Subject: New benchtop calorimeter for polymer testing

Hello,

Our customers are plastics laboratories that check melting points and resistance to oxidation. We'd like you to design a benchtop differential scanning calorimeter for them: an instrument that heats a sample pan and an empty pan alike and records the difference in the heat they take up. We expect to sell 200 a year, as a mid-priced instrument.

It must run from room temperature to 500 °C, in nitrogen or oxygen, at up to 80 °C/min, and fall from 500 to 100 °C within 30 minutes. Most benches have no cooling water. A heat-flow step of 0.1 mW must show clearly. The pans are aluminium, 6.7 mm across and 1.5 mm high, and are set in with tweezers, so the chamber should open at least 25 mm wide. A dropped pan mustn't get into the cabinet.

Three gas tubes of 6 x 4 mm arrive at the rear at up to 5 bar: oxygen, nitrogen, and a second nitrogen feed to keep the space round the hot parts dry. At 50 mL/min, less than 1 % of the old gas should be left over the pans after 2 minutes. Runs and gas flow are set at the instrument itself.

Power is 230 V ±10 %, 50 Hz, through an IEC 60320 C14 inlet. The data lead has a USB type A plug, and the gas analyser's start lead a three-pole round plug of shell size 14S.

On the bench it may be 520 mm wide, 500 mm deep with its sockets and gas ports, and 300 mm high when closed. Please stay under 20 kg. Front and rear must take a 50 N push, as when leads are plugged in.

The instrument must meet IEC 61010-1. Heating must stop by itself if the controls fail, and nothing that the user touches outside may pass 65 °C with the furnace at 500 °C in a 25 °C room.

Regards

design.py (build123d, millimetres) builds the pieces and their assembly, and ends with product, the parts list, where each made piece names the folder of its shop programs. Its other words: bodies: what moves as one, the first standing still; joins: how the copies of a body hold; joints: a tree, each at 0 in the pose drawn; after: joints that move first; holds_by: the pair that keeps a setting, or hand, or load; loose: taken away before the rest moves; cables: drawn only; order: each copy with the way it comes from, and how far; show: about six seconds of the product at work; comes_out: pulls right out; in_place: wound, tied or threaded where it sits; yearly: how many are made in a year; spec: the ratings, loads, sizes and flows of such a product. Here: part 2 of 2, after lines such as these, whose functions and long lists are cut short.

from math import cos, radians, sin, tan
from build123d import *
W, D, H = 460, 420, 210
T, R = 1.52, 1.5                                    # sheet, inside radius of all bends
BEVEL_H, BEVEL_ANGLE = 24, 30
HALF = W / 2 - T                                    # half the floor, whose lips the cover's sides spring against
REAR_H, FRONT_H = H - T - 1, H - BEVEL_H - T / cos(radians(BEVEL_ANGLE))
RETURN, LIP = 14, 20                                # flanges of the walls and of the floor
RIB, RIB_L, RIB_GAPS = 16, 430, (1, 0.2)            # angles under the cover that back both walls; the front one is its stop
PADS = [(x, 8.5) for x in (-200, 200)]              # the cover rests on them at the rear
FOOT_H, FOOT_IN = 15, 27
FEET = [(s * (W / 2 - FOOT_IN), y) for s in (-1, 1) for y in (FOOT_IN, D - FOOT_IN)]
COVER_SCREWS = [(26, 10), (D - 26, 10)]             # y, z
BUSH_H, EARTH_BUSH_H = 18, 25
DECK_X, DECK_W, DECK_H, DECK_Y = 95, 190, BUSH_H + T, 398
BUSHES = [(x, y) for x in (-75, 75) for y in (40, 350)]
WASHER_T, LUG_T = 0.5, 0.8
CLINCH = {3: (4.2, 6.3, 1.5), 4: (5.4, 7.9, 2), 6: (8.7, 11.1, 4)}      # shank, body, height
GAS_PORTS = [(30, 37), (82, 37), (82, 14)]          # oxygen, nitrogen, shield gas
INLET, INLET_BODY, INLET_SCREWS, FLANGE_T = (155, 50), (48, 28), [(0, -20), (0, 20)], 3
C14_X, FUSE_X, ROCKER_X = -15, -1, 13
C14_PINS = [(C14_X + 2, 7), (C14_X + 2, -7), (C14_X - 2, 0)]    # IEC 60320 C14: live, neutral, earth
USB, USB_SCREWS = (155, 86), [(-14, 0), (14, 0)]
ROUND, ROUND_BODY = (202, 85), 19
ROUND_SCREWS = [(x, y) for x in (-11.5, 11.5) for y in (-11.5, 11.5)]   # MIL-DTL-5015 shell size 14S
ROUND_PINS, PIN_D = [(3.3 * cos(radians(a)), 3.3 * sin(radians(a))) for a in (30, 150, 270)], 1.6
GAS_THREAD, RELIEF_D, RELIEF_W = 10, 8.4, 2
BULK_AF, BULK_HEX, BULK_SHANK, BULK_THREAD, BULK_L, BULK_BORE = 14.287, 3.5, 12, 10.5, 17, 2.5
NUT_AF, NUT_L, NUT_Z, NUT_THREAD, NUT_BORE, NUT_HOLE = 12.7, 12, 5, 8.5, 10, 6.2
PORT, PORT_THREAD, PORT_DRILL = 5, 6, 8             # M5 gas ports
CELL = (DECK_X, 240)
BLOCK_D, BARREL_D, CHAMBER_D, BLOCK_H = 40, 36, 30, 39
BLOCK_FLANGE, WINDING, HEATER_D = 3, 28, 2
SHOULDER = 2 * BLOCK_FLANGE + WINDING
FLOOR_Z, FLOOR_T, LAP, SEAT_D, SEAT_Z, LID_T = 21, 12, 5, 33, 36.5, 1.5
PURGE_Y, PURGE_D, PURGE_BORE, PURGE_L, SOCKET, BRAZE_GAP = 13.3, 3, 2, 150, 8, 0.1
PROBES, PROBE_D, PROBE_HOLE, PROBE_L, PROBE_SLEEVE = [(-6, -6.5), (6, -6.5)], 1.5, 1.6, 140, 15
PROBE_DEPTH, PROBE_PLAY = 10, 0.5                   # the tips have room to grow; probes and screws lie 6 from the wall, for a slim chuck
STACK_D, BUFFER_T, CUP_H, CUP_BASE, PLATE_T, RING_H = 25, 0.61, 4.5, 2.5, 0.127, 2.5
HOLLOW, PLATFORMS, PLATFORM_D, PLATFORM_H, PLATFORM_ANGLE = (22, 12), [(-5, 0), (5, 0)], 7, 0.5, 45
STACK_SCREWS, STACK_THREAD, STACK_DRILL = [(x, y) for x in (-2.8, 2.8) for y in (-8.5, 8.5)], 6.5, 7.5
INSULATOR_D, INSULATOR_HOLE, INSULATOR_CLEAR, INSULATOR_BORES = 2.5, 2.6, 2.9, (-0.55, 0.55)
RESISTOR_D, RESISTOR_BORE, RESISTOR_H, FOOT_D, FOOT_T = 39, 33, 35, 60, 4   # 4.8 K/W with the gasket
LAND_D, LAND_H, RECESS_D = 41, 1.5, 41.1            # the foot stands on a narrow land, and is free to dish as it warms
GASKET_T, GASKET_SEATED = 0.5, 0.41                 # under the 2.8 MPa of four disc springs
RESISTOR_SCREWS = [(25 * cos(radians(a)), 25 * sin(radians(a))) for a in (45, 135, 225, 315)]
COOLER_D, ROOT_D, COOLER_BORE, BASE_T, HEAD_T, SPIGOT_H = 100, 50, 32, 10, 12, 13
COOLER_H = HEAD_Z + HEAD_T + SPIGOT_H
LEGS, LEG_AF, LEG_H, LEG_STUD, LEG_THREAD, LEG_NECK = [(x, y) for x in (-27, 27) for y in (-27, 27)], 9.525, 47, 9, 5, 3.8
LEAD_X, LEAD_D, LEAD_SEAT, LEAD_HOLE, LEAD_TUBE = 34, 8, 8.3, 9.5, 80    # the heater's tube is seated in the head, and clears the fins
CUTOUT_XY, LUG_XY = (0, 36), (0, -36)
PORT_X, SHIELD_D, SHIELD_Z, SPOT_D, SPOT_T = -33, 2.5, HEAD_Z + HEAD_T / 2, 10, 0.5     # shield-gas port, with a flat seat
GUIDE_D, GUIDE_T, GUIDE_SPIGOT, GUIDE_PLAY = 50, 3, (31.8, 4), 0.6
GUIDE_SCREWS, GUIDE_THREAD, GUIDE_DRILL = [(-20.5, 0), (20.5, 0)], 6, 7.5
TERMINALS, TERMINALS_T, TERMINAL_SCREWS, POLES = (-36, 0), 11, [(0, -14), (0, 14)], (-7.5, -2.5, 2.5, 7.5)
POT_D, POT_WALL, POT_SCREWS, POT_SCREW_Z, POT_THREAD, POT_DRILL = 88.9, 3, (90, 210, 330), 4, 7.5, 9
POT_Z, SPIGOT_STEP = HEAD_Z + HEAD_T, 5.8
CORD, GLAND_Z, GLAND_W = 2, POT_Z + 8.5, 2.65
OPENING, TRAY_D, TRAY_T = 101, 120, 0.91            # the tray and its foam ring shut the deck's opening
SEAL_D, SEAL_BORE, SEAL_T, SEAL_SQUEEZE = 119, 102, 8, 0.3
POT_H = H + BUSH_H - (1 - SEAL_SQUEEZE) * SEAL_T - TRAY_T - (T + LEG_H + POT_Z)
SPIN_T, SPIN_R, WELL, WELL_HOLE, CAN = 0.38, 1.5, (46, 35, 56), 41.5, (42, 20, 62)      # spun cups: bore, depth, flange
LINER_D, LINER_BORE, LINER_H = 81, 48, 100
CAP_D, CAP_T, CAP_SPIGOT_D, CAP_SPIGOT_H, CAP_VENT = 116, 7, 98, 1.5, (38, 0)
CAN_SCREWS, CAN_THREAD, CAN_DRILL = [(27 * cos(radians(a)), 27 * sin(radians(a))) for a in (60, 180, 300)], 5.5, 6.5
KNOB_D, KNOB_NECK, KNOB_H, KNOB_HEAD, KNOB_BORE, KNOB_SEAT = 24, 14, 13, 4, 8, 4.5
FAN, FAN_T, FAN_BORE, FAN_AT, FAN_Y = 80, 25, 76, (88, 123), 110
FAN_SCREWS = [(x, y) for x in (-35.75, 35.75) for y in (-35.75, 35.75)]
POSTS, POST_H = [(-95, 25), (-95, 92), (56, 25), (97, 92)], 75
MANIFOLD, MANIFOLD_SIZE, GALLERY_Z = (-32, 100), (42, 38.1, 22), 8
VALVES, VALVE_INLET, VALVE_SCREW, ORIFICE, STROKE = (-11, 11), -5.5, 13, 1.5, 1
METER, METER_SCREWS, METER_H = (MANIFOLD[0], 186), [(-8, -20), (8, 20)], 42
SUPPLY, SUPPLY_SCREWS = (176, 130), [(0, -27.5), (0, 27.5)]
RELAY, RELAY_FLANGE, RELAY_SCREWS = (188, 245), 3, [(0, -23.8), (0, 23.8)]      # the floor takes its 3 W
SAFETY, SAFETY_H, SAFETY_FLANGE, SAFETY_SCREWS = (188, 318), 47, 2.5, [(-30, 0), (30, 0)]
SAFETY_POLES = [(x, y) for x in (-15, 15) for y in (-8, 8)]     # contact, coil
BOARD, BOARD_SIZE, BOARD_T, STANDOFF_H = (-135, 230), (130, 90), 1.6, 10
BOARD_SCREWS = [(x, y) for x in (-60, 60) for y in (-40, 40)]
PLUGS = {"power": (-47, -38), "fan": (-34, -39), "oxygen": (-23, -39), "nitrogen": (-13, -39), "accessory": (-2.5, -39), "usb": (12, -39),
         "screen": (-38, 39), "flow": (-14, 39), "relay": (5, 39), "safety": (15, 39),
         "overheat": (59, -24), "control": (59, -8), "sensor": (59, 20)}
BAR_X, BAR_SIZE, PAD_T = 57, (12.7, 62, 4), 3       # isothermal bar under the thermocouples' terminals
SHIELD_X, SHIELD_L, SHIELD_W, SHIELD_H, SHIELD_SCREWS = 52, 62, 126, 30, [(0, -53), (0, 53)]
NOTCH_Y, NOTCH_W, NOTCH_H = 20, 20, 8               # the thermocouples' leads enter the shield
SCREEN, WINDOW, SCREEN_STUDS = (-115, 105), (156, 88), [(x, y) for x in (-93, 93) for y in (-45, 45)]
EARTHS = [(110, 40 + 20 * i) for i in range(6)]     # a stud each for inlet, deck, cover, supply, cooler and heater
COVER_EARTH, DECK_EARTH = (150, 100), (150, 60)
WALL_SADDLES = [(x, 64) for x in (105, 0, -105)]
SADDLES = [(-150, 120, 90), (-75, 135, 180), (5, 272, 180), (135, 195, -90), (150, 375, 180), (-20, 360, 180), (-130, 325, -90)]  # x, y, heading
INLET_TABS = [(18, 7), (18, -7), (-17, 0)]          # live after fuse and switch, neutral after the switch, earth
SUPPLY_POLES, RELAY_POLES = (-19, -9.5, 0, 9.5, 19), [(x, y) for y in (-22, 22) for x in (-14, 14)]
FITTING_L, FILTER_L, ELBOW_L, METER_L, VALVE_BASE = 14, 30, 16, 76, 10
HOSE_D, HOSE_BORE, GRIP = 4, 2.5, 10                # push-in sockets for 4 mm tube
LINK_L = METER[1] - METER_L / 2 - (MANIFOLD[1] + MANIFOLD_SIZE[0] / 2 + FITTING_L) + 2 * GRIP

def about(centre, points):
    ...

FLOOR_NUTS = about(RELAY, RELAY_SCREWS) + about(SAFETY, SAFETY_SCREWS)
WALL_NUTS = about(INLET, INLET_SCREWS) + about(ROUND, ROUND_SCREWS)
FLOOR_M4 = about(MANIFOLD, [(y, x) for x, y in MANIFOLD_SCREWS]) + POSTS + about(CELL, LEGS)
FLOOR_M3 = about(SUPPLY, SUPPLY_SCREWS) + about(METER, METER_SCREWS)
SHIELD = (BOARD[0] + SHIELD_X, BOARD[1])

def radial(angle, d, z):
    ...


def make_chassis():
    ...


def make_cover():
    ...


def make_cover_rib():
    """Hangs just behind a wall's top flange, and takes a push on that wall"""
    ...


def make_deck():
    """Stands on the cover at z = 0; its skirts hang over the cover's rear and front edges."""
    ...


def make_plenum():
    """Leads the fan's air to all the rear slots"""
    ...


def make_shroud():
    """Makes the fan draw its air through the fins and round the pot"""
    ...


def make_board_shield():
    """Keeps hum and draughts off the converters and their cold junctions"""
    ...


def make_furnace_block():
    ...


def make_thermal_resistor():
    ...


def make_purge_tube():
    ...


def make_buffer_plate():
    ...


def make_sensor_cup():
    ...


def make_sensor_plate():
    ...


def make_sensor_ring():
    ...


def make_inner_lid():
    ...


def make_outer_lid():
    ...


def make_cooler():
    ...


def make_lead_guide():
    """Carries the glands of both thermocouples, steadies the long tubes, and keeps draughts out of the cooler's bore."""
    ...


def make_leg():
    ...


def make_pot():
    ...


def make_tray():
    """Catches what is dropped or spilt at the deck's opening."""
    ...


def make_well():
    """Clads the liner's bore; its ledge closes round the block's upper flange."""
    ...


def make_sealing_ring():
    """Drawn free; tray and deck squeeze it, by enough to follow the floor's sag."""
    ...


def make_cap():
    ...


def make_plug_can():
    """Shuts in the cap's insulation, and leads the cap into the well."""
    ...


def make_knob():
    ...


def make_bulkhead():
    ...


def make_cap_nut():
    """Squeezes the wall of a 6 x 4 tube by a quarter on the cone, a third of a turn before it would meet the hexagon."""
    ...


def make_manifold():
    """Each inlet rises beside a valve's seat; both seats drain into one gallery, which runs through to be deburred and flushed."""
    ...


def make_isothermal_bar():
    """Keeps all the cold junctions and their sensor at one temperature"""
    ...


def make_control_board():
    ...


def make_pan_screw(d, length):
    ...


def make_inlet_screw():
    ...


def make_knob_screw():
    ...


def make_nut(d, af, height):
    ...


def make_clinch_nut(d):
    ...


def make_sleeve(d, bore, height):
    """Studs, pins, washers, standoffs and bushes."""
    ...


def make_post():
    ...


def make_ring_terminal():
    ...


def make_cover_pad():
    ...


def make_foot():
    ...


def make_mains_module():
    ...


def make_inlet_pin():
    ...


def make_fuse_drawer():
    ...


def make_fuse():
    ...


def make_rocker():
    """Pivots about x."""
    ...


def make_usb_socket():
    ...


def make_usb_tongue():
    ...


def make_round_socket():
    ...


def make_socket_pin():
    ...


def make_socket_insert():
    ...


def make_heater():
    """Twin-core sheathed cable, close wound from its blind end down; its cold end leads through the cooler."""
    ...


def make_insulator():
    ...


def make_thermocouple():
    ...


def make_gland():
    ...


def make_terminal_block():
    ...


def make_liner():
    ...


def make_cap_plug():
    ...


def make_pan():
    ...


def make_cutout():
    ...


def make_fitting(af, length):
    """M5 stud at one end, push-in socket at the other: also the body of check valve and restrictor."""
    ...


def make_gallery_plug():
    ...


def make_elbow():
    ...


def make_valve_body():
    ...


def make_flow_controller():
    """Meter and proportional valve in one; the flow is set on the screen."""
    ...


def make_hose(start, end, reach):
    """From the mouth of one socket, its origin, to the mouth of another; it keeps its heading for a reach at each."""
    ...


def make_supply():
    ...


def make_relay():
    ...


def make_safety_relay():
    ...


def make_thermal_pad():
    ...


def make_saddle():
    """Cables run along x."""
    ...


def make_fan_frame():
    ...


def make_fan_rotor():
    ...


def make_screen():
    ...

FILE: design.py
# ---- Places
CASE, FLIP = Pos(0, 0, FOOT_H), Rot(180, 0, 0)
REAR, FLOOR, FRONT = CASE * Rot(90, 0, 0), CASE * Pos(0, 0, T), CASE * Pos(0, D, 0) * Rot(90, 0, 0)


def at(place, points, z=0, turn=Rot(0, 0, 0)):
    return [place * Pos(x, y, z) * turn for x, y in points]

def sides(half):
    return [CASE * Pos(s * half, y, z) * Rot(0, s * 90, 0) for s in (1, -1) for y, z in COVER_SCREWS]


inlet, usb, round_socket = at(REAR, [INLET, USB, ROUND])
ports = at(REAR, GAS_PORTS)
meter, supply, relay, safety, shield = at(FLOOR, [METER, SUPPLY, RELAY, SAFETY, SHIELD])
manifold = FLOOR * Pos(*MANIFOLD) * Rot(0, 0, 90)
ribs = [CASE * Pos(0, RETURN + RIB_GAPS[0], H - T),
        CASE * Pos(0, D, FRONT_H) * Rot(-BEVEL_ANGLE, 0, 0) * Pos(0, -RETURN / cos(radians(BEVEL_ANGLE)) - RIB_GAPS[1], 0) * Rot(0, 0, 180)]
deck = CASE * Pos(DECK_X, 0, H)
cooler = FLOOR * Pos(*CELL, LEG_H)
head = cooler * Pos(0, 0, COOLER_H)
resistor = head * Pos(0, 0, GASKET_SEATED - LAND_H)
block = resistor * Pos(0, 0, RESISTOR_H)
heater = block * Pos(0, 0, BLOCK_FLANGE)
terminal_tube = head * Pos(LEAD_X, 0, -LEAD_TUBE)
cup = block * Pos(0, 0, FLOOR_Z + BUFFER_T)
plate = cup * Pos(0, 0, CUP_H)
pot = cooler * Pos(0, 0, POT_Z)
tray = pot * Pos(0, 0, POT_H)
cap = deck * Pos(0, CELL[1], DECK_H)
can = cap * Pos(0, 0, -CAP_SPIGOT_H - CAN[1])
probes = at(block, PROBES, FLOOR_Z - FLOOR_T + PROBE_DEPTH - PROBE_PLAY)
insulators = at(cup, PLATFORMS, CUP_BASE + 0.5)
purge = block * Pos(0, PURGE_Y, FLOOR_Z - FLOOR_T + SOCKET)
elbow = purge * Pos(0, 0, GRIP - ELBOW_L - PURGE_L)
cutout, terminals = at(cooler, [CUTOUT_XY, TERMINALS], 0, FLIP)
filters = at(REAR, GAS_PORTS, -BULK_SHANK, FLIP)
fittings = [*at(manifold * Rot(90, 0, 0), [(x, GALLERY_Z) for x in VALVES], MANIFOLD_SIZE[1] / 2),
            cooler * Location(radial(180, COOLER_D - 2 * SPOT_T, SHIELD_Z)), manifold * Location(radial(0, MANIFOLD_SIZE[0], GALLERY_Z))]
valves = at(manifold, [(x, 0) for x in VALVES], MANIFOLD_SIZE[2])
outlet = fittings[3] * Pos(0, 0, FITTING_L - GRIP)
hoses = [(a * Pos(0, 0, FILTER_L), b * Pos(0, 0, FITTING_L), reach) for a, b, reach in zip(filters, fittings, ((30, 30), (35, 35), (70, 130)))]
hoses += [(meter * Location(radial(90, METER_L, GALLERY_Z)), elbow * Location(radial(180, 2 * ELBOW_L, 0)), (48, 48))]      # no bend under R20
fan = REAR * Pos(*FAN_AT, -FAN_Y - FAN_T)
board = CASE * Pos(*BOARD, STANDOFF_H)
screen = FRONT * Pos(*SCREEN, T)
rocker, drawer = inlet * Pos(ROCKER_X, 0, 1), inlet * Pos(FUSE_X, 0, -13)
earth_bush = CASE * Pos(*DECK_EARTH, H + BUSH_H - EARTH_BUSH_H)
lugs = [*at(FLOOR, EARTHS), CASE * Pos(*COVER_EARTH, H - T) * FLIP, earth_bush * FLIP, cooler * Pos(*LUG_XY) * FLIP * Rot(0, 0, 90)]
saddles = at(REAR, WALL_SADDLES, -T, Rot(0, 180, 0)) + [FLOOR * Pos(x, y) * Rot(0, 0, heading) for x, y, heading in SADDLES]
# Seats of the spring washers
floor_seats, fan_seats = at(CASE, FLOOR_M4, 0, FLIP), at(fan, FAN_SCREWS, -T, FLIP)
furnace_seats, sensor_seats = at(resistor, RESISTOR_SCREWS, LAND_H + FOOT_T), at(plate, STACK_SCREWS, PLATE_T + RING_H)
mounting_seats = at(relay, RELAY_SCREWS, RELAY_FLANGE) + at(safety, SAFETY_SCREWS, SAFETY_FLANGE)
earth_seats = [lug * Pos(0, 0, LUG_T) for lug in lugs]

if __name__ == "__main__":
    m3x6, m3x8, m4x8 = make_pan_screw(3, 6), make_pan_screw(3, 8), make_pan_screw(4, 8)
    clinch3, clinch4, m4_washer = make_clinch_nut(3), make_clinch_nut(4), make_sleeve(9, 4.3, WASHER_T)

    def each(piece, places, z=0):
        return [place * Pos(0, 0, z) * piece for place in places]

    assembly = Compound(children=[
        CASE * make_chassis(),  # Chassis-1
        CASE * make_cover(),  # Cover-1
        *each(make_cover_rib(), ribs),  # Cover rib
        *each(make_cover_pad(), at(CASE, PADS, REAR_H, FLIP)),  # Cover pad
        deck * make_deck(),  # Deck-1
        *each(make_sleeve(8, 4, BUSH_H), at(deck, BUSHES)),  # Deck bush
        earth_bush * make_sleeve(8, 4, EARTH_BUSH_H),  # Earth bush-1
        *each(m4x8, at(deck, BUSHES, -T, FLIP)),  # Deck screw
        *each(m4x8, sides(W / 2)),  # Cover screw
        *each(clinch4, [place * FLIP for place in sides(HALF - T)]),  # Lip nut
        *each(make_foot(), at(CASE, FEET)),  # Foot
        *each(make_clinch_nut(6), at(FLOOR, FEET)),  # Foot nut
        *each(clinch4, at(CASE, FLOOR_NUTS, 0, FLIP)),  # Floor nut

        *each(clinch3, at(REAR, WALL_NUTS, -T, FLIP)),  # Wall nut
        *each(m4_washer, floor_seats),  # Floor washer
        *each(m4x8, floor_seats, WASHER_T),  # Floor screw
        *each(m3x6, at(CASE, FLOOR_M3, 0, FLIP)),  # Unit screw
        inlet * make_mains_module(),  # Mains inlet-1
        *each(make_inlet_pin(), at(inlet, C14_PINS, -13)),  # Inlet pin

        drawer * make_fuse_drawer(),  # Fuse drawer-1
        drawer * Pos(0, 0, 2.8) * Rot(90, 0, 0) * make_fuse(),  # Fuse-1
        rocker * make_rocker(),  # Rocker-1
        *each(make_inlet_screw(), at(inlet, INLET_SCREWS, FLANGE_T)),  # Inlet screw
        usb * make_usb_socket(),  # USB socket-1
        usb * Pos(0, 0, -9) * make_usb_tongue(),  # USB tongue-1
        *each(m3x8, at(usb, USB_SCREWS)),  # USB screw
        round_socket * make_round_socket(),  # Round socket-1
        round_socket * make_socket_insert(),  # Socket insert-1
        *each(make_socket_pin(), at(round_socket, ROUND_PINS)),  # Socket pin
        *each(m3x8, at(round_socket, ROUND_SCREWS, FLANGE_T)),  # Socket screw
        *each(make_bulkhead(), ports),  # Bulkhead
        *each(make_cap_nut(), at(REAR, GAS_PORTS, NUT_Z)),  # Cap nut
        *each(make_nut(GAS_THREAD, 16, 5), at(REAR, GAS_PORTS, -T, FLIP)),  # Locknut
        *each(make_fitting(12, FILTER_L), filters[:2]),  # Check valve
        filters[2] * make_fitting(9, FILTER_L),  # Restrictor-1
        *each(make_fitting(8, FITTING_L), fittings),  # Tube fitting
        manifold * make_manifold(),  # Manifold-1
        manifold * Location(radial(180, MANIFOLD_SIZE[0], GALLERY_Z)) * make_gallery_plug(),  # Gallery plug-1
        *each(make_valve_body(), valves),  # Solenoid valve
        *each(make_sleeve(6, 0, 16), valves, 5),  # Plunger
        *each(Torus(2, 0.5), [p for valve in valves for p in at(valve, [(0, 0), (0, VALVE_INLET)], 0.4)]),  # Valve O-ring
        *each(make_pan_screw(3, 16), [p for valve in valves for p in at(valve, [(0, -VALVE_SCREW), (0, VALVE_SCREW)], VALVE_BASE)]),  # Valve screw
        meter * make_flow_controller(),  # Flow controller-1
        hoses[0][0] * make_hose(*hoses[0]),  # Oxygen hose-1
        hoses[1][0] * make_hose(*hoses[1]),  # Nitrogen hose-1
        hoses[2][0] * make_hose(*hoses[2]),  # Shield hose-1
        outlet * make_sleeve(HOSE_D, HOSE_BORE, LINK_L),  # Meter hose-1
        hoses[3][0] * make_hose(*hoses[3]),  # Purge hose-1
        elbow * make_elbow(),  # Elbow-1
        *each(make_leg(), at(FLOOR, about(CELL, LEGS))),  # Leg
        cooler * make_cooler(),  # Cooler-1
        resistor * Pos(0, 0, -(GASKET_T + GASKET_SEATED) / 2) * make_sleeve(LAND_D, RESISTOR_BORE, GASKET_T),  # Furnace gasket-1
        resistor * make_thermal_resistor(),  # Thermal resistor-1
        *each(make_sleeve(8, 3.2, WASHER_T), furnace_seats),  # Furnace washer
        *each(make_pan_screw(3, 12), furnace_seats, WASHER_T),  # Furnace screw
        block * make_furnace_block(),  # Furnace block-1
        purge * make_purge_tube(),  # Purge tube-1
        heater * make_heater(),  # Heater-1
        terminal_tube * make_sleeve(LEAD_D, HEATER_D - 0.2, LEAD_TUBE),  # Terminal tube-1
        cooler * make_lead_guide(),  # Lead guide-1
        *each(m3x8, at(cooler, GUIDE_SCREWS, -GUIDE_T, FLIP)),  # Guide screw
        *each(make_gland(), at(cooler, PROBES, -GUIDE_T, FLIP)),  # Probe gland
        *each(make_thermocouple(), probes),  # Thermocouple
        terminals * make_terminal_block(),  # Terminal block-1
        *each(make_pan_screw(3, 16), at(terminals, TERMINAL_SCREWS, TERMINALS_T)),  # Terminal screw
        *each(make_insulator(), insulators),  # Insulator
        block * Pos(0, 0, FLOOR_Z) * make_buffer_plate(),  # Buffer plate-1
        cup * make_sensor_cup(),  # Sensor cup-1
        plate * make_sensor_plate(),  # Sensor plate-1
        *each(make_sleeve(4, 0, 0.2), at(plate, PLATFORMS, PLATFORM_H, FLIP)),  # Junction disc
        plate * Pos(0, 0, PLATE_T) * make_sensor_ring(),  # Sensor ring-1
        *each(make_sleeve(5, 2.2, WASHER_T), sensor_seats),  # Sensor washer
        *each(make_pan_screw(2, 14), sensor_seats, WASHER_T),  # Sensor screw
        *each(make_pan(), at(plate, PLATFORMS, PLATE_T + PLATFORM_H)),  # Pan
        block * Pos(0, 0, SEAT_Z) * make_inner_lid(),  # Inner lid-1
        block * Pos(0, 0, SHOULDER) * make_outer_lid(),  # Outer lid-1
        head * make_liner(),  # Liner-1
        cooler * Pos(0, 0, GLAND_Z + GLAND_W / 2) * Torus((81 + CORD) / 2, CORD / 2),  # Pot O-ring-1
        pot * make_pot(),  # Pot-1
        *each(m3x8, [pot * Location(radial(a, POT_D, POT_SCREW_Z)) for a in POT_SCREWS]),  # Pot screw
        tray * make_tray(),  # Tray-1
        tray * Pos(0, 0, TRAY_T + SPIN_T - WELL[1]) * make_well(),  # Well-1
        tray * Pos(0, 0, TRAY_T - SEAL_SQUEEZE * SEAL_T / 2) * make_sealing_ring(),  # Sealing ring-1
        cap * make_cap(),  # Cap-1
        can * make_plug_can(),  # Plug can-1
        can * make_cap_plug(),  # Cap plug-1
        *each(make_pan_screw(3, 5), at(can, CAN_SCREWS, CAN[1] - SPIN_T, FLIP)),  # Can screw
        cap * Pos(0, 0, CAP_T) * make_knob(),  # Knob-1
        cap * Pos(0, 0, CAP_T + KNOB_SEAT) * make_knob_screw(),  # Knob screw-1
        cutout * make_cutout(),  # Thermal cut-out-1
        CASE * make_plenum(),  # Plenum-1
        *each(make_post(), at(FLOOR, POSTS)),  # Duct post
        *each(clinch4, at(FLOOR, POSTS, POST_H + T)),  # Duct nut
        CASE * make_shroud(),  # Shroud-1
        fan * make_fan_frame(),  # Fan-1
        fan * make_fan_rotor(),  # Fan rotor-1
        *each(clinch4, at(fan, FAN_SCREWS, FAN_T + T)),  # Fan nut
        *each(m4_washer, fan_seats),  # Fan washer
        *each(make_pan_screw(4, 35), fan_seats, WASHER_T),  # Fan screw
        supply * make_supply(),  # Power supply-1
        relay * make_relay(),  # Relay-1
        safety * make_safety_relay(),  # Safety relay-1
        *each(m4_washer, mounting_seats),  # Mounting washer
        *each(m4x8, mounting_seats, WASHER_T),  # Mounting screw
        *each(make_sleeve(CLINCH[3][0], 3, STANDOFF_H), at(CASE, about(BOARD, BOARD_SCREWS))),  # Board standoff
        board * make_control_board(),  # Control board-1
        board * Pos(BAR_X, 0, 0) * make_thermal_pad(),  # Thermal pad-1
        board * Pos(BAR_X, 0, -PAD_T) * make_isothermal_bar(),  # Isothermal bar-1
        *each(m3x6, at(board, BOARD_SCREWS, BOARD_T)),  # Board screw
        *each(make_sleeve(CLINCH[3][0], 3, SHIELD_H), at(CASE, about(SHIELD, SHIELD_SCREWS))),  # Shield standoff
        shield * make_board_shield(),  # Board shield-1
        *each(m3x6, at(shield, SHIELD_SCREWS, SHIELD_H)),  # Shield screw
        screen * make_screen(),  # Touch screen-1
        *each(make_sleeve(3, 0, 10), at(screen, SCREEN_STUDS, -T)),  # Screen stud
        *each(make_nut(3, 5.5, 2.4), at(screen, SCREEN_STUDS, 2)),  # Screen nut
        *each(make_sleeve(4, 0, 10), lugs[:7], -T),  # Earth stud
        *each(make_ring_terminal(), lugs),  # Earth lug
        *each(m4_washer, earth_seats),  # Earth washer
        *each(make_nut(4, 7, 3.2), earth_seats[:7], WASHER_T),  # Earth nut
        *each(m4x8, earth_seats[7:], WASHER_T),  # Earth screw
        *each(make_saddle(), saddles),  # Wire saddle
    ])


# ---- The product

def made(folder, material, finish, **more):
    return {"folder": folder, "material": material, "finish": finish, **more}


def bought(name, finish="zinc steel", **more):
    return {"bought": name, "finish": finish, **more}


def thread(male, d, pitch, start, end):
    return {"male": male, "d": d, "pitch": pitch, "from": list(start), "to": list(end)}


def base_threads(points):
    return [thread(False, 3, 0.5, (x, y, 0), (x, y, 7)) for x, y in points]


def some(name, *numbers):
    return [f"{name}-{n}" for n in numbers]


def all_of(name, count):
    return some(name, *range(1, count + 1))


def put(copies, way=None, travel=40):
    step = {"put": [copies] if isinstance(copies, str) else copies}
    return {**step, "from": list(way), "travel": travel} if way else step


def point(place, x=0, y=0, z=0):
    return list((place * Pos(x, y, z)).position)


def wire(colour, start, end, *via, d=2.4):
    """A lead between two terminals, each of which points along its z; via are points in the cabinet."""
    stops = [start.position, *[(CASE * Pos(*p)).position for p in via], end.position]
    ways = [Plane(start).z_dir, *[(b - a).normalized() for a, b in zip(stops, stops[2:])], -Plane(end).z_dir]
    return {"d": d, "finish": f"{colour} plastic", "through": [["frame", list(p), list(w)] for p, w in zip(stops, ways)]}


def inside(place, x=0, y=0, z=0):
    return point(CASE.inverse() * place, x, y, z)


def held(numbers, across, up):
    """The way of one lead through the loops of these saddles."""
    return [inside(saddles[n - 1], x, across, up) for n in numbers for x in (-8, 8)]


def entering(across):
    """The way of one lead through the notch in the board's shield."""
    return [inside(shield, SHIELD_L / 2 + x, NOTCH_Y + across, NOTCH_H / 2) for x in (10, 3, -4)]


def plug(name, x=0):
    return board * Pos(*PLUGS[name], BOARD_T) * Pos(x, 0, 0)


def terminal(name, heading, x=0):
    """The mouth of a screw terminal on the board."""
    return plug(name, x) * Rot(0, 0, heading) * Pos(3, 0, 1) * Rot(0, 75, 0)


X, Y, Z, NX, NY, NZ = (1, 0, 0), (0, 1, 0), (0, 0, 1), (-1, 0, 0), (0, -1, 0), (0, 0, -1)
WHITE, DARK, BLACK, NICKEL, STAINLESS = "#ececef paint", "#37373a paint", "#1b1b1e plastic", "nickel", "stainless steel"
INSULATION = "microporous silica insulation"
MAINS = "IEC C14 mains inlet module 250 V 10 A with fuse drawer and two-pole rocker switch"
USB_UNIT, ROUND_UNIT = "USB type A panel socket with lead", "circular connector 14S, 3 pins, box mount"
VALVE, FAN_UNIT = "solenoid valve 2/2 normally closed, 24 V 2 W, 8 bar, FKM seat, cleaned for oxygen", "fan 80 x 25, 24 V 3 W"
M5_STUD = [thread(True, PORT, 0.8, (0, 0, 0), (0, 0, -4))]
HOSES = ["Oxygen hose", "Nitrogen hose", "Shield hose", "Meter hose", "Purge hose"]
live, neutral, inlet_earth = at(inlet, INLET_TABS, -32, FLIP)
supply_l, supply_n, supply_earth, supply_minus, supply_plus = at(supply, [(x, -42.5) for x in SUPPLY_POLES], 18)
relay_out, relay_in, relay_plus, relay_minus = at(relay, RELAY_POLES, 25)
contact_in, contact_out, coil_plus, coil_minus = at(safety, SAFETY_POLES, SAFETY_H + 9)
heater_n, heater_l, heater_earth = at(terminal_tube, [(0, -0.8), (0, 0.8), (-2.5, 0)], 0, FLIP)
inner_poles, outer_poles = (at(terminals, [(x, -y) for y in POLES], TERMINALS_T + 2) for x in (4, -4))
cutout_tabs = at(cutout, [(-5, 0), (5, 0)], 21)
lug_ends = [lug * Pos(14, 0, LUG_T / 2) * Rot(0, 75, 0) for lug in lugs]
REAR_LOOM, FRONT_LOOM = (1, 2, 3, 4), (8, 9, 10)

product = {
    "name": "Differential scanning calorimeter",
    "yearly": 200,
    "pieces": {
        "Chassis": made("chassis", "steel DC01", WHITE),
        "Cover": made("cover", "steel DC01", WHITE),
        "Cover rib": made("cover_rib", "steel DC01", WHITE),
        "Deck": made("deck", "steel DC01", DARK),
        "Plenum": made("plenum", "galvanised steel DX51D", "zinc steel"),
        "Shroud": made("shroud", "galvanised steel DX51D", "zinc steel"),
        "Board shield": made("board_shield", "galvanised steel DX51D", "zinc steel"),
        "Furnace block": made("furnace_block", "silver", "silver"),
        "Inner lid": made("inner_lid", "silver", "silver"),
        "Outer lid": made("outer_lid", "silver", "silver"),
        "Sensor cup": made("sensor_cup", "silver", "silver"),
        "Sensor ring": made("sensor_ring", "silver", "silver"),
        "Sensor plate": made("sensor_plate", "nickel silver", "nickel silver"),
        "Buffer plate": made("buffer_plate", "stainless steel 304", STAINLESS),
        "Thermal resistor": made("thermal_resistor", "stainless steel 304", STAINLESS),
        "Purge tube": made("purge_tube", "stainless steel 304", STAINLESS),
        "Lead guide": made("lead_guide", "aluminium 6061-T6", "aluminium"),
        "Pot": made("pot", "stainless steel 304", STAINLESS),
        "Tray": made("tray", "stainless steel 304", STAINLESS),
        "Well": made("well", "stainless steel 304", STAINLESS),
        "Plug can": made("plug_can", "stainless steel 304", STAINLESS),
        "Leg": made("leg", "stainless steel 303", STAINLESS),
        "Cooler": made("cooler", "aluminium 6061-T6", "aluminium"),
        "Cap": made("cap", "aluminium 6061-T6", DARK),  # the deck cools it: about 55 C at a 600 C hold
        "Sealing ring": made("sealing_ring", "foam", "black rubber"),  # self-adhesive soft silicone foam, 10 kPa at 30 %, to 200 C
        "Knob": made("knob", "phenolic laminate", BLACK),
        "Bulkhead": made("bulkhead", "brass C360", NICKEL, threads=[
            thread(True, GAS_THREAD, 1, (0, 0, a), (0, 0, b)) for a, b in ((BULK_HEX + RELIEF_W, BULK_THREAD), (-RELIEF_W, -BULK_SHANK))]),
        "Cap nut": made("cap_nut", "brass C360", NICKEL, threads=[thread(False, GAS_THREAD, 1, (0, 0, 0), (0, 0, NUT_THREAD))]),
        "Manifold": made("manifold", "aluminium 6061-T6", "aluminium"),
        "Isothermal bar": made("isothermal_bar", "aluminium 6061-T6", "aluminium"),
        "Control board": made("control_board", "FR4", "green plastic"),

        "Mains inlet": bought(MAINS, BLACK, grams=35),
        "Inlet pin": bought(MAINS, NICKEL),
        "Fuse drawer": bought(MAINS, BLACK),
        "Rocker": bought(MAINS, BLACK),
        "Fuse": bought("fuse 5 x 20, T3.15 A 250 V", NICKEL, grams=1),
        "USB socket": bought(USB_UNIT, BLACK, threads=[thread(False, 3, 0.5, (x, y, -T), (x, y, -T - 8)) for x, y in USB_SCREWS]),
        "USB tongue": bought(USB_UNIT, "white plastic"),
        "Round socket": bought(ROUND_UNIT, "#22251f paint", grams=20),
        "Socket insert": bought(ROUND_UNIT, "#1c3a8c plastic"),
        "Socket pin": bought(ROUND_UNIT, NICKEL),
        "Foot": bought("rubber foot 28 x 15 with M6 x 10 steel stud", "black rubber", threads=[thread(True, 6, 1, (0, 0, 0), (0, 0, 10))]),

        "Heater": bought("twin-core mineral-insulated heating cable 2 mm, 230 V 500 W, with cold end", STAINLESS, grams=35),
        "Terminal tube": bought(f"steel potting tube {LEAD_D} x {LEAD_TUBE} for a cold end, with two leads and an earth lead", STAINLESS, grams=15),
        "Thermocouple": bought(f"sheathed thermocouple type K 1.5 x {PROBE_L}, insulated junction, with potted lead", STAINLESS),
        "Probe gland": bought("compression gland M5 for a 1.5 mm probe, steel ferrule", STAINLESS, threads=M5_STUD),
        "Terminal block": bought("ceramic terminal block, 4 poles of chromel and alumel", "white ceramic", material="ceramic", grams=20),
        "Furnace gasket": bought(f"graphite foil gasket {LAND_D} x {RESISTOR_BORE} x {GASKET_T}", "#3a3a3c paint", material="graphite", grams=0.3),
        "Furnace washer": bought("disc spring washer DIN 2093 8 x 3.2 x 0.5, 330 N", STAINLESS),
        "Thermal pad": bought(f"soft thermal gap pad {PAD_T} mm, 3 W/m K, insulating, adhesive on both sides", "grey rubber", material="silicone"),
        "Duct post": bought(f"steel hexagon spacer M4 x {POST_H}, male and female",
                            threads=[thread(False, 4, 0.7, (0, 0, 0), (0, 0, 10)), thread(True, 4, 0.7, (0, 0, POST_H), (0, 0, POST_H + 6))]),
        "Cover pad": bought("FOOT 8x1", "black rubber"),
        "Junction disc": bought("chromel disc thermocouple 4 x 0.2 with leads", NICKEL),
        "Insulator": bought(f"twin-bore alumina tube 2.5 x {PROBE_L}", "white ceramic", material="ceramic"),
        "Liner": bought(f"microporous insulating sleeve {LINER_D} x {LINER_BORE} x {LINER_H}, 1000 C, 0.03 W/m K", "white ceramic", material=INSULATION, grams=120),
        "Cap plug": bought(f"microporous insulating disc {CAN[0]} x {CAN[1]}, 1000 C, 0.03 W/m K", "white ceramic", material=INSULATION, grams=9),
        "Pot O-ring": bought("ORING 81x2", "black rubber", material="rubber FKM"),
        "Pan": bought("aluminium DSC pan 6.7 x 1.5", "aluminium"),
        "Thermal cut-out": bought("bimetal thermal cut-out 120 C, 250 V 10 A, manual reset, M4 stud", BLACK,
                                  threads=[thread(True, 4, 0.7, (0, 0, 0), (0, 0, -6))]),
        "Check valve": bought("check valve with 5 um filter, M5 with sealing ring to 4 mm push-in, cleaned for oxygen", NICKEL, threads=M5_STUD),
        "Restrictor": bought("sintered flow restrictor 50 mL/min at 3 bar, M5 with sealing ring to 4 mm push-in", NICKEL, threads=M5_STUD),
        "Tube fitting": bought("all-metal fitting, M5 with sealing ring to 4 mm push-in, FKM, 150 C, cleaned for oxygen", NICKEL, threads=M5_STUD),
        "Gallery plug": bought("blanking plug M5 with sealing ring, cleaned for oxygen", NICKEL, threads=M5_STUD),
        "Elbow": bought("elbow, 3 mm compression to 4 mm push-in, cleaned for oxygen", NICKEL),
        "Solenoid valve": bought(VALVE, BLACK, grams=45),
        "Plunger": bought(VALVE, STAINLESS),
        "Valve O-ring": bought("ORING 3x1", "black rubber", material="rubber FKM"),
        "Flow controller": bought("digital mass flow controller 0 to 300 mL/min, 6 bar, 24 V 3 W, I2C, 4 mm push-in, for oxygen", BLACK, grams=90,
                                  threads=base_threads(METER_SCREWS)),
        **{name: bought(f"soft PTFE {name.lower()} 4 x 2.5", "white plastic", material="PTFE", flexible=True) for name in HOSES},
        "Fan": bought(FAN_UNIT, BLACK, grams=55),
        "Fan rotor": bought(FAN_UNIT, BLACK, grams=25),
        "Power supply": bought("enclosed power supply 230 V to 24 V 50 W, with terminal cover", "aluminium", grams=230, threads=base_threads(SUPPLY_SCREWS)),
        "Relay": bought("solid-state relay 230 V 10 A, control 3 to 32 V, with terminal cover", BLACK, grams=90),
        "Safety relay": bought("power relay, coil 24 V 2 W, contact 250 V 20 A normally open, flange mount", BLACK, grams=90),
        "Wire saddle": bought("self-adhesive wire saddle 20 x 20", "white plastic", material="PA6"),
        "Touch screen": bought("7 inch touch screen display with backlight, serial, 24 V 5 W", "#10141c plastic", grams=300),
        **{name: bought(f"steel weld bush M4, 8 x {h}", material="mild steel S235", threads=[thread(False, 4, 0.7, (0, 0, 0), (0, 0, h))])
           for name, h in (("Deck bush", BUSH_H), ("Earth bush", EARTH_BUSH_H))},
        "Inlet screw": bought("countersunk screw ISO 7046 M3 x 8", NICKEL, threads=[thread(True, 3, 0.5, (0, 0, -1.7), (0, 0, -8))]),
        "Earth lug": bought("ring terminal M4, serrated", "tin"),
        **{f"{name} screw": bought(f"ISO7045 {size}", STAINLESS) for size, names in {
            "M2x14": ["Sensor"], "M3x5": ["Can"], "M3x6": ["Unit", "Board", "Shield"], "M3x8": ["USB", "Socket", "Pot", "Guide"], "M3x12": ["Furnace"],
            "M3x16": ["Valve", "Terminal"], "M4x8": ["Deck", "Cover", "Floor", "Mounting", "Earth"], "M4x35": ["Fan"]}.items() for name in names},
        **{f"{name} washer": bought(f"DIN137 {size}", STAINLESS) for size, names in {
            "M2": ["Sensor"], "M4": ["Floor", "Mounting", "Fan", "Earth"]}.items() for name in names},
        **{name: bought(size) for name, size in {
            "Knob screw": "ISO4762 M4x12", "Lip nut": "CLINCH M4", "Floor nut": "CLINCH M4", "Fan nut": "CLINCH M4", "Duct nut": "CLINCH M4",
            "Foot nut": "CLINCH M6", "Wall nut": "CLINCH M3", "Locknut": "ISO4035 M10x1", "Screen nut": "ISO4032 M3", "Earth nut": "ISO4032 M4",
            "Screen stud": "STUD M3x10", "Earth stud": "STUD M4x10", "Board standoff": "STANDOFF M3x10", "Shield standoff": "STANDOFF M3x30"}.items()},
    },
    "bodies": {
        "frame": [], "cap": ["Cap-1", "Plug can-1", "Cap plug-1", *all_of("Can screw", 3), "Knob-1", "Knob screw-1"], "outer lid": ["Outer lid-1"],
        "inner lid": ["Inner lid-1"], "rocker": ["Rocker-1"], "rotor": ["Fan rotor-1"], "oxygen plunger": ["Plunger-1"], "nitrogen plunger": ["Plunger-2"],
        "fuse drawer": ["Fuse drawer-1", "Fuse-1"], **{f"cap nut {n}": [f"Cap nut-{n}"] for n in (1, 2, 3)},
    },
    "joins": [
        # Self-clinching nuts, studs and standoffs: the sheet flows into their grooves as they are pressed
        *[[copy, "Chassis-1", "press"] for name, count in (("Lip nut", 4), ("Foot nut", 4), ("Floor nut", 4), ("Wall nut", 6), ("Board standoff", 4),
                                                           ("Shield standoff", 2), ("Screen stud", 4), ("Earth stud", 6)) for copy in all_of(name, count)],
        ["Earth stud-7", "Cover-1", "press"],
        *[[copy, "Plenum-1", "press"] for copy in all_of("Fan nut", 4) + all_of("Duct nut", 4)],
        *[[copy, "Deck-1", "weld"] for copy in (*all_of("Deck bush", 4), "Earth bush-1")],  # stud welds
        *[[copy, "Cover-1", "weld"] for copy in all_of("Cover rib", 2)],  # spot welds
        *[[copy, "Sensor plate-1", "weld"] for copy in all_of("Junction disc", 2)],  # spot welds
        *[[copy, "Sensor plate-1", "braze"] for copy in ("Sensor cup-1", "Sensor ring-1")],  # all brazes are silver-copper-palladium, solid to 800 C; silver melts at 962 C
        *[[copy, "Furnace block-1", "braze"] for copy in ("Thermal resistor-1", "Purge tube-1")],
        *[[copy, "Tray-1", "weld"] for copy in ("Pot-1", "Well-1")],  # laser seams, all round
        # Ceramic cement for 1000 C; the insulators slide in the block, and come out with the sensor
        ["Heater-1", "Furnace block-1", "glue"], *[[copy, "Sensor cup-1", "glue"] for copy in all_of("Insulator", 2)],
        *[[f"Probe gland-{n}", f"Thermocouple-{n}", "crimp"] for n in (1, 2)],  # each gland's nut swages a ferrule onto the sheath
        ["Terminal tube-1", "Heater-1", "crimp"],  # swaged onto the sheath, which earths it, and potted round the joints to the leads
        ["Terminal tube-1", "Cooler-1", "glue"],  # silicone sealant
        # These have their own adhesive
        ["Sealing ring-1", "Tray-1", "glue"], *[[copy, "Chassis-1", "glue"] for copy in all_of("Wire saddle", 10) + all_of("Cover pad", 2)],
        *[["Thermal pad-1", copy, "glue"] for copy in ("Control board-1", "Isothermal bar-1")],
        ["Liner-1", "Cooler-1", "rests"], ["Pan-1", "Sensor plate-1", "rests"], ["Pan-2", "Sensor plate-1", "rests"],
        ["Elbow-1", "Purge tube-1", "crimp"],  # the elbow's nut swages a ferrule onto the tube
        ["Fuse-1", "Fuse drawer-1", "snap"],
        # Each hose is pushed past an O-ring and held by the socket's toothed collet
        *[[f"{hose}-1", end, "press"] for hose, ends in zip(HOSES, (
            ("Check valve-1", "Tube fitting-1"), ("Check valve-2", "Tube fitting-2"), ("Restrictor-1", "Tube fitting-3"),
            ("Tube fitting-4", "Flow controller-1"), ("Flow controller-1", "Elbow-1"))) for end in ends],
    ],
    "joints": [
        {"name": "cap", "type": "slide", "on": "frame", "moves": "cap", "at": point(cap), "axis": Z, "range": [0, 130], "loose": True},
        {"name": "outer lid", "type": "slide", "on": "frame", "moves": "outer lid", "at": point(block, z=SHOULDER), "axis": Z,
         "range": [0, 115], "loose": True, "after": {"cap": 130}},
        {"name": "inner lid", "type": "slide", "on": "frame", "moves": "inner lid", "at": point(block, z=BLOCK_H), "axis": Z,
         "range": [0, 85], "loose": True, "after": {"cap": 130, "outer lid": 115}},
        {"name": "power", "type": "hinge", "on": "frame", "moves": "rocker", "at": point(rocker), "axis": X, "range": [-18, 0],
         "holds_by": ["Rocker-1", "Mains inlet-1"]},
        {"name": "fuse", "type": "slide", "on": "frame", "moves": "fuse drawer", "at": point(drawer), "axis": NY, "range": [0, 25], "comes_out": True,
         "holds_by": ["Fuse drawer-1", "Mains inlet-1"]},
        *[{"name": f"cap nut {n}", "type": "screw", "on": "frame", "moves": f"cap nut {n}", "at": point(port, z=NUT_Z), "axis": NY, "pitch": 1,
           "range": [-360 * (NUT_Z - BULK_HEX), 360 * (BULK_THREAD - NUT_Z)], "comes_out": True} for n, port in enumerate(ports, 1)],
        {"name": "fan", "type": "hinge", "on": "frame", "moves": "rotor", "at": point(fan, z=12), "axis": Y},
        # Each plunger is shut by the spring in its valve, which isn't drawn
        *[{"name": gas, "type": "slide", "on": "frame", "moves": f"{gas} plunger", "at": point(valve, z=13), "axis": Z, "range": [0, STROKE]}
          for gas, valve in zip(("oxygen", "nitrogen"), valves)],
    ],
    "cables": [
        # Mains, on insulated receptacles: fuse and switch, supply; solid-state relay, safety relay, cut-out and heater in series
        wire("brown", live, supply_l, (168, 60, 48)),
        wire("blue", neutral, supply_n, (174, 62, 36)),
        wire("brown", supply_l, relay_in, (160, 120, 48), (195, 195, 48)),
        wire("brown", relay_out, contact_in, (168, 245, 52), (168, 295, 76)),
        wire("brown", contact_out, cutout_tabs[1], (160, 318, 76), (150, 296, 40), (125, 284, 10)),
        wire("brown", cutout_tabs[0], heater_l, (100, 286, 7), (134, 278, 6), (136, 252, 14)),
        wire("blue", heater_n, supply_n, (134, 228, 16), *held([7], 4, 8), (128, 170, 28), (150, 140, 42), (165, 100, 42)),
        # Earth; the leads to deck and cover are long enough to lift the cover off
        wire("green", inlet_earth, lug_ends[0], (140, 44, 26)),
        wire("green", lug_ends[1], lug_ends[7], (146, 66, 40), (150, 72, 100), (180, 240, 125), (212, 240, 165), (205, 80, 190)),
        wire("green", lug_ends[2], lug_ends[6], (134, 74, 30), (144, 80, 70), (148, 95, 110), (172, 260, 135), (196, 260, 175), (192, 118, 195)),
        wire("green", lug_ends[3], supply_earth, (130, 96, 38), (165, 98, 52)),
        wire("green", lug_ends[4], lug_ends[8], (128, 132, 14), (112, 165, 30)),
        wire("green", heater_earth, lug_ends[5], (128, 228, 16), *held([7], -4, 8), (130, 162, 10)),
        # Low voltage, in saddles clear of the mains; a lead of several cores is drawn as one
        wire("red", supply_plus, terminal("power", -90, -2.5), (190, 84, 70), (140, 40, 72), *held(REAR_LOOM, 6, 11), (-184, 168, 18)),
        wire("black", supply_minus, terminal("power", -90, 2.5), (183, 84, 66), (140, 40, 68), *held(REAR_LOOM, 2, 11), (-178, 168, 18)),
        wire("black", usb * Pos(0, 0, -T - 30) * FLIP, plug("usb"), (148, 48, 80), (136, 32, 71), (124, 16, 66), *held(REAR_LOOM, -4, 6), (-124, 170, 42), d=4),
        wire("grey", round_socket * Pos(0, 0, -12) * FLIP, plug("accessory"), (185, 50, 90), (152, 58, 76), (134, 36, 71), (122, 14, 69),
             *held(REAR_LOOM, 2, 6), (-137, 168, 42), d=4),
        *[wire(colour, pole, plug(name, 1.25 * s), (205 + y, 345, 80), (195, 372 - y, 20), *held(FRONT_LOOM, y, 5), (-125 + y, 290, 40), d=1.5)
          for colour, pole, name, s, y in (("red", relay_plus, "relay", -1, -6), ("black", relay_minus, "relay", 1, -2),
                                           ("red", coil_plus, "safety", -1, 2), ("black", coil_minus, "safety", 1, 6))],
        *[wire(colour, fan * Pos(-FAN / 2, 2 * s, 8) * Rot(0, -90, 0), plug("fan", 1.25 * s), (10, 132 + s, 95), (-40, 136 + s, 40), *held([5], -s, 13),
               (-160, 160 + 2 * s, 42), d=1.5) for colour, s in (("red", -1), ("black", 1))],
        *[wire(colour, valve * Pos(0, 4 * s, 36), plug(gas, 1.25 * s), (-52, 100 + 3 * s + 15 * n, 66), (-56, 130 + 2 * s, 30),
               *held([5], -3 * s, 5 + 4 * n), (-135, 160 + 3 * s, 42), d=1.5)
          for n, (gas, valve) in enumerate(zip(("oxygen", "nitrogen"), valves)) for colour, s in (("red", -1), ("black", 1))],
        wire("grey", screen * Pos(-40, -30, 14), plug("screen"), (-168, 330, 58), d=4),
        wire("grey", meter * Pos(0, 10, METER_H), plug("flow"), (-60, 235, 62), (-130, 270, 48), d=3),
        # Sensor: each disc's chromel and alumel go straight down its own insulator, and on in sleeves to the terminal block
        *[wire("grey", plate * Pos(PLATFORMS[n][0], y, PLATFORM_H - 0.2) * FLIP, pole,
               *[inside(insulators[n], y=y, z=z) for z in (0.5, -2, 2 - PROBE_L, -PROBE_L, -PROBE_L - 3)], inside(pole, 12, 0, 5), d=0.2)
          for (n, y), pole in zip([(n, y) for n in (0, 1) for y in INSULATOR_BORES], inner_poles)],
        *[wire(colour, pole, terminal("sensor", 0) * Pos(0, y, 0), (42, 246 + y, 27), *held([6], -y / 2, 9), *entering(y / 2), d=1.2)
          for colour, pole, y in zip(("white", "green", "green", "white"), outer_poles, POLES)],
        *[wire("green", probe * Pos(0, 0, -PROBE_L - PROBE_SLEEVE) * FLIP, terminal(name, 0), (75, 234 - y / 2, 8), (52, 242 - y / 2, 22),
               (30, 264 - y / 2, 20), *held([6], y, 5), *entering(-y), (-60, BOARD[1] + PLUGS[name][1] + 8, 14), d=1.5)
          for probe, name, y in zip(probes, ("control", "overheat"), (5.5, 7.2))],
    ],
    "order": [
        {"group": "sensor", "steps": [
            put("Sensor plate-1"), put(all_of("Junction disc", 2), NZ), put("Sensor cup-1", NZ), put("Sensor ring-1", Z), put(all_of("Insulator", 2), NZ)]},
        {"group": "brazed", "steps": [put("Thermal resistor-1"), put("Furnace block-1", Z), put("Purge tube-1", NZ)]},
        {"group": "hood", "steps": [put("Pot-1"), put("Tray-1", Z), put("Well-1", Z)]},
        {"group": "furnace", "steps": [put("@brazed"), {"put": ["Heater-1"], "in_place": "wound"}, put("Terminal tube-1", NZ, 90)]},
        {"group": "cell", "steps": [
            put("Cooler-1"), put("Furnace gasket-1", Z), put("@furnace", Z, 110), put(all_of("Furnace washer", 4), Z, 70), put(all_of("Furnace screw", 4), Z, 70),
            put("Lead guide-1", NZ), put(all_of("Guide screw", 2), NZ), put(all_of("Probe gland", 2), NZ), put(all_of("Thermocouple", 2), NZ, 160),
            put("Terminal block-1", NZ), put(all_of("Terminal screw", 2), NZ), put("Liner-1", Z, 90), put("Pot O-ring-1", Z, 120), put("@hood", Z, 120),
            *[put(f"Pot screw-{n}", (cos(radians(a)), sin(radians(a)), 0)) for n, a in enumerate(POT_SCREWS, 1)], put("Sealing ring-1", Z),
            put("Buffer plate-1", Z, 70), put("@sensor", Z, 200), put(all_of("Sensor washer", 4), Z, 70), put(all_of("Sensor screw", 4), Z, 70),
            put("Tube fitting-3", NX), put(["Thermal cut-out-1", "Earth lug-9"], NZ), put("Earth washer-9", NZ), put("Earth screw-2", NZ),
            put("Elbow-1", NZ), put(all_of("Leg", 4), NZ)]},
        *[{"group": f"valve {n}", "steps": [put([f"Solenoid valve-{n}", f"Plunger-{n}"]), put(some("Valve O-ring", 2 * n - 1, 2 * n), NZ)]} for n in (1, 2)],
        {"group": "gas", "steps": [
            put("Manifold-1"), put(some("Tube fitting", 1, 2), X), put("Tube fitting-4", Y), put("Gallery plug-1", NY),
            put("@valve 1", Z), put("@valve 2", Z), put(all_of("Valve screw", 4), Z)]},
        {"group": "duct", "steps": [
            put("Plenum-1"), put(all_of("Fan nut", 4), NY, 120), put(all_of("Duct nut", 4), Z, 10), put(all_of("Duct post", 4), NZ),
            put(["Fan-1", "Fan rotor-1"], Y), put("Shroud-1", Y), put(all_of("Fan washer", 4), Y, 110), put(all_of("Fan screw", 4), Y, 140)]},
        {"group": "board", "steps": [put("Control board-1"), put("Thermal pad-1", NZ), put("Isothermal bar-1", NZ)]},
        {"group": "decking", "steps": [put("Deck-1"), put([*all_of("Deck bush", 4), "Earth bush-1"], NZ)]},
        {"group": "top", "steps": [
            put("Cover-1"), put(all_of("Cover rib", 2), NZ, 220), put("Earth stud-7", Z), put("@decking", Z), put(all_of("Deck screw", 4), NZ, 220),
            put(some("Earth lug", 7, 8), NZ, 220), put(some("Earth washer", 7, 8), NZ, 220), put(["Earth nut-7", "Earth screw-1"], NZ, 220)]},
        {"group": "cap", "steps": [
            put("Cap-1"), put("Knob-1", Z), put("Knob screw-1", Z), put("Cap plug-1", NZ), put("Plug can-1", NZ), put(all_of("Can screw", 3), NZ)]},
        {"group": "fuse", "steps": [put("Fuse drawer-1"), put("Fuse-1", Y)]},
        put("Chassis-1"),
        put(some("Lip nut", 1, 2), NX), put(some("Lip nut", 3, 4), X), put(all_of("Foot nut", 4), Z), put(all_of("Wall nut", 6), Y),
        put(all_of("Floor nut", 4) + all_of("Board standoff", 4) + all_of("Shield standoff", 2) + all_of("Earth stud", 6), NZ),
        put(all_of("Screen stud", 4), Y), put(all_of("Foot", 4), NZ),
        *[put(all_of(f"Earth {name}", 6), Z) for name in ("lug", "washer", "nut")],
        put(all_of("Wire saddle", 3), Y), put(all_of("Wire saddle", 10)[3:] + all_of("Cover pad", 2), Z),
        put(all_of("Bulkhead", 3), NY), put(all_of("Locknut", 3), Y), put(all_of("Cap nut", 3), NY), put([*all_of("Check valve", 2), "Restrictor-1"], Y),
        put(["Mains inlet-1", "Rocker-1", *all_of("Inlet pin", 3)], NY), put("@fuse", NY),
        put(["Round socket-1", "Socket insert-1", *all_of("Socket pin", 3)], NY), put(["USB socket-1", "USB tongue-1"], Y),
        put(all_of("Inlet screw", 2) + all_of("Socket screw", 4) + all_of("USB screw", 2), NY),
        put("Touch screen-1", NY), put(all_of("Screen nut", 4), NY),
        put("@gas", Z, 220), put("Meter hose-1", Y), put("Flow controller-1", Y, 20), put("Power supply-1", Z, 220), put(all_of("Unit screw", 4), NZ),
        {"put": ["@duct"], "path": [[0, 16, 0], [0, 0, 220]]}, {"put": ["@cell"], "path": [[0, 20, 0], [0, 0, 220]]},
        put(all_of("Floor washer", 10), NZ), put(all_of("Floor screw", 10), NZ),
        put(["Relay-1", "Safety relay-1"], Z, 220), put(all_of("Mounting washer", 4), Z, 220), put(all_of("Mounting screw", 4), Z, 220),
        put("@board", Z, 220), put(all_of("Board screw", 4), Z, 220), put("Board shield-1", Z, 220), put(all_of("Shield screw", 2), Z, 220),
        *[{"put": [f"{hose}-1"], "in_place": "threaded"} for hose in HOSES if hose != "Meter hose"],  # bent by hand and pushed home at both ends
        put("@top", Z, 240), put(some("Cover screw", 1, 2), X), put(some("Cover screw", 3, 4), NX),
        put(all_of("Pan", 2), Z, 70), put("Inner lid-1", Z, 70), put("Outer lid-1", Z, 70), put("@cap", Z),
    ],
    "show": [
        {"move": {"power": -18}, "seconds": 0.4}, {"light": True, "seconds": 0.4},
        {"move": {"cap": 130}, "seconds": 0.8}, {"move": {"outer lid": 115}, "seconds": 0.6}, {"move": {"inner lid": 85}, "seconds": 0.6},
        {"move": {"inner lid": 0}, "seconds": 0.5}, {"move": {"outer lid": 0}, "seconds": 0.5}, {"move": {"cap": 0}, "seconds": 0.7},
        {"move": {"nitrogen": STROKE}, "seconds": 0.3}, {"move": {"nitrogen": 0, "oxygen": STROKE}, "seconds": 0.3},
        {"move": {"fan": 1440}, "seconds": 1.2, "steady": True},
    ],

    "spec": {
        "size": [W, None, None], "volts": 230, "watts": 550, "hot": {"Heater-1": 650},
        "flows": [
            *[{"of": gas, "bar": 5, "in": point(port, z=BULK_L - 1), "out": point(block, 0, PURGE_Y, FLOOR_Z - 1.5),
               "open": {gas: STROKE}, "shut": {gas: 0}, "bore": 1} for gas, port in zip(("oxygen", "nitrogen"), ports)],
            {"of": "nitrogen", "bar": 5, "in": point(ports[2], z=BULK_L - 1), "out": point(head, PORT_X, 0, -1.5), "bore": 1},
        ],
    },
}
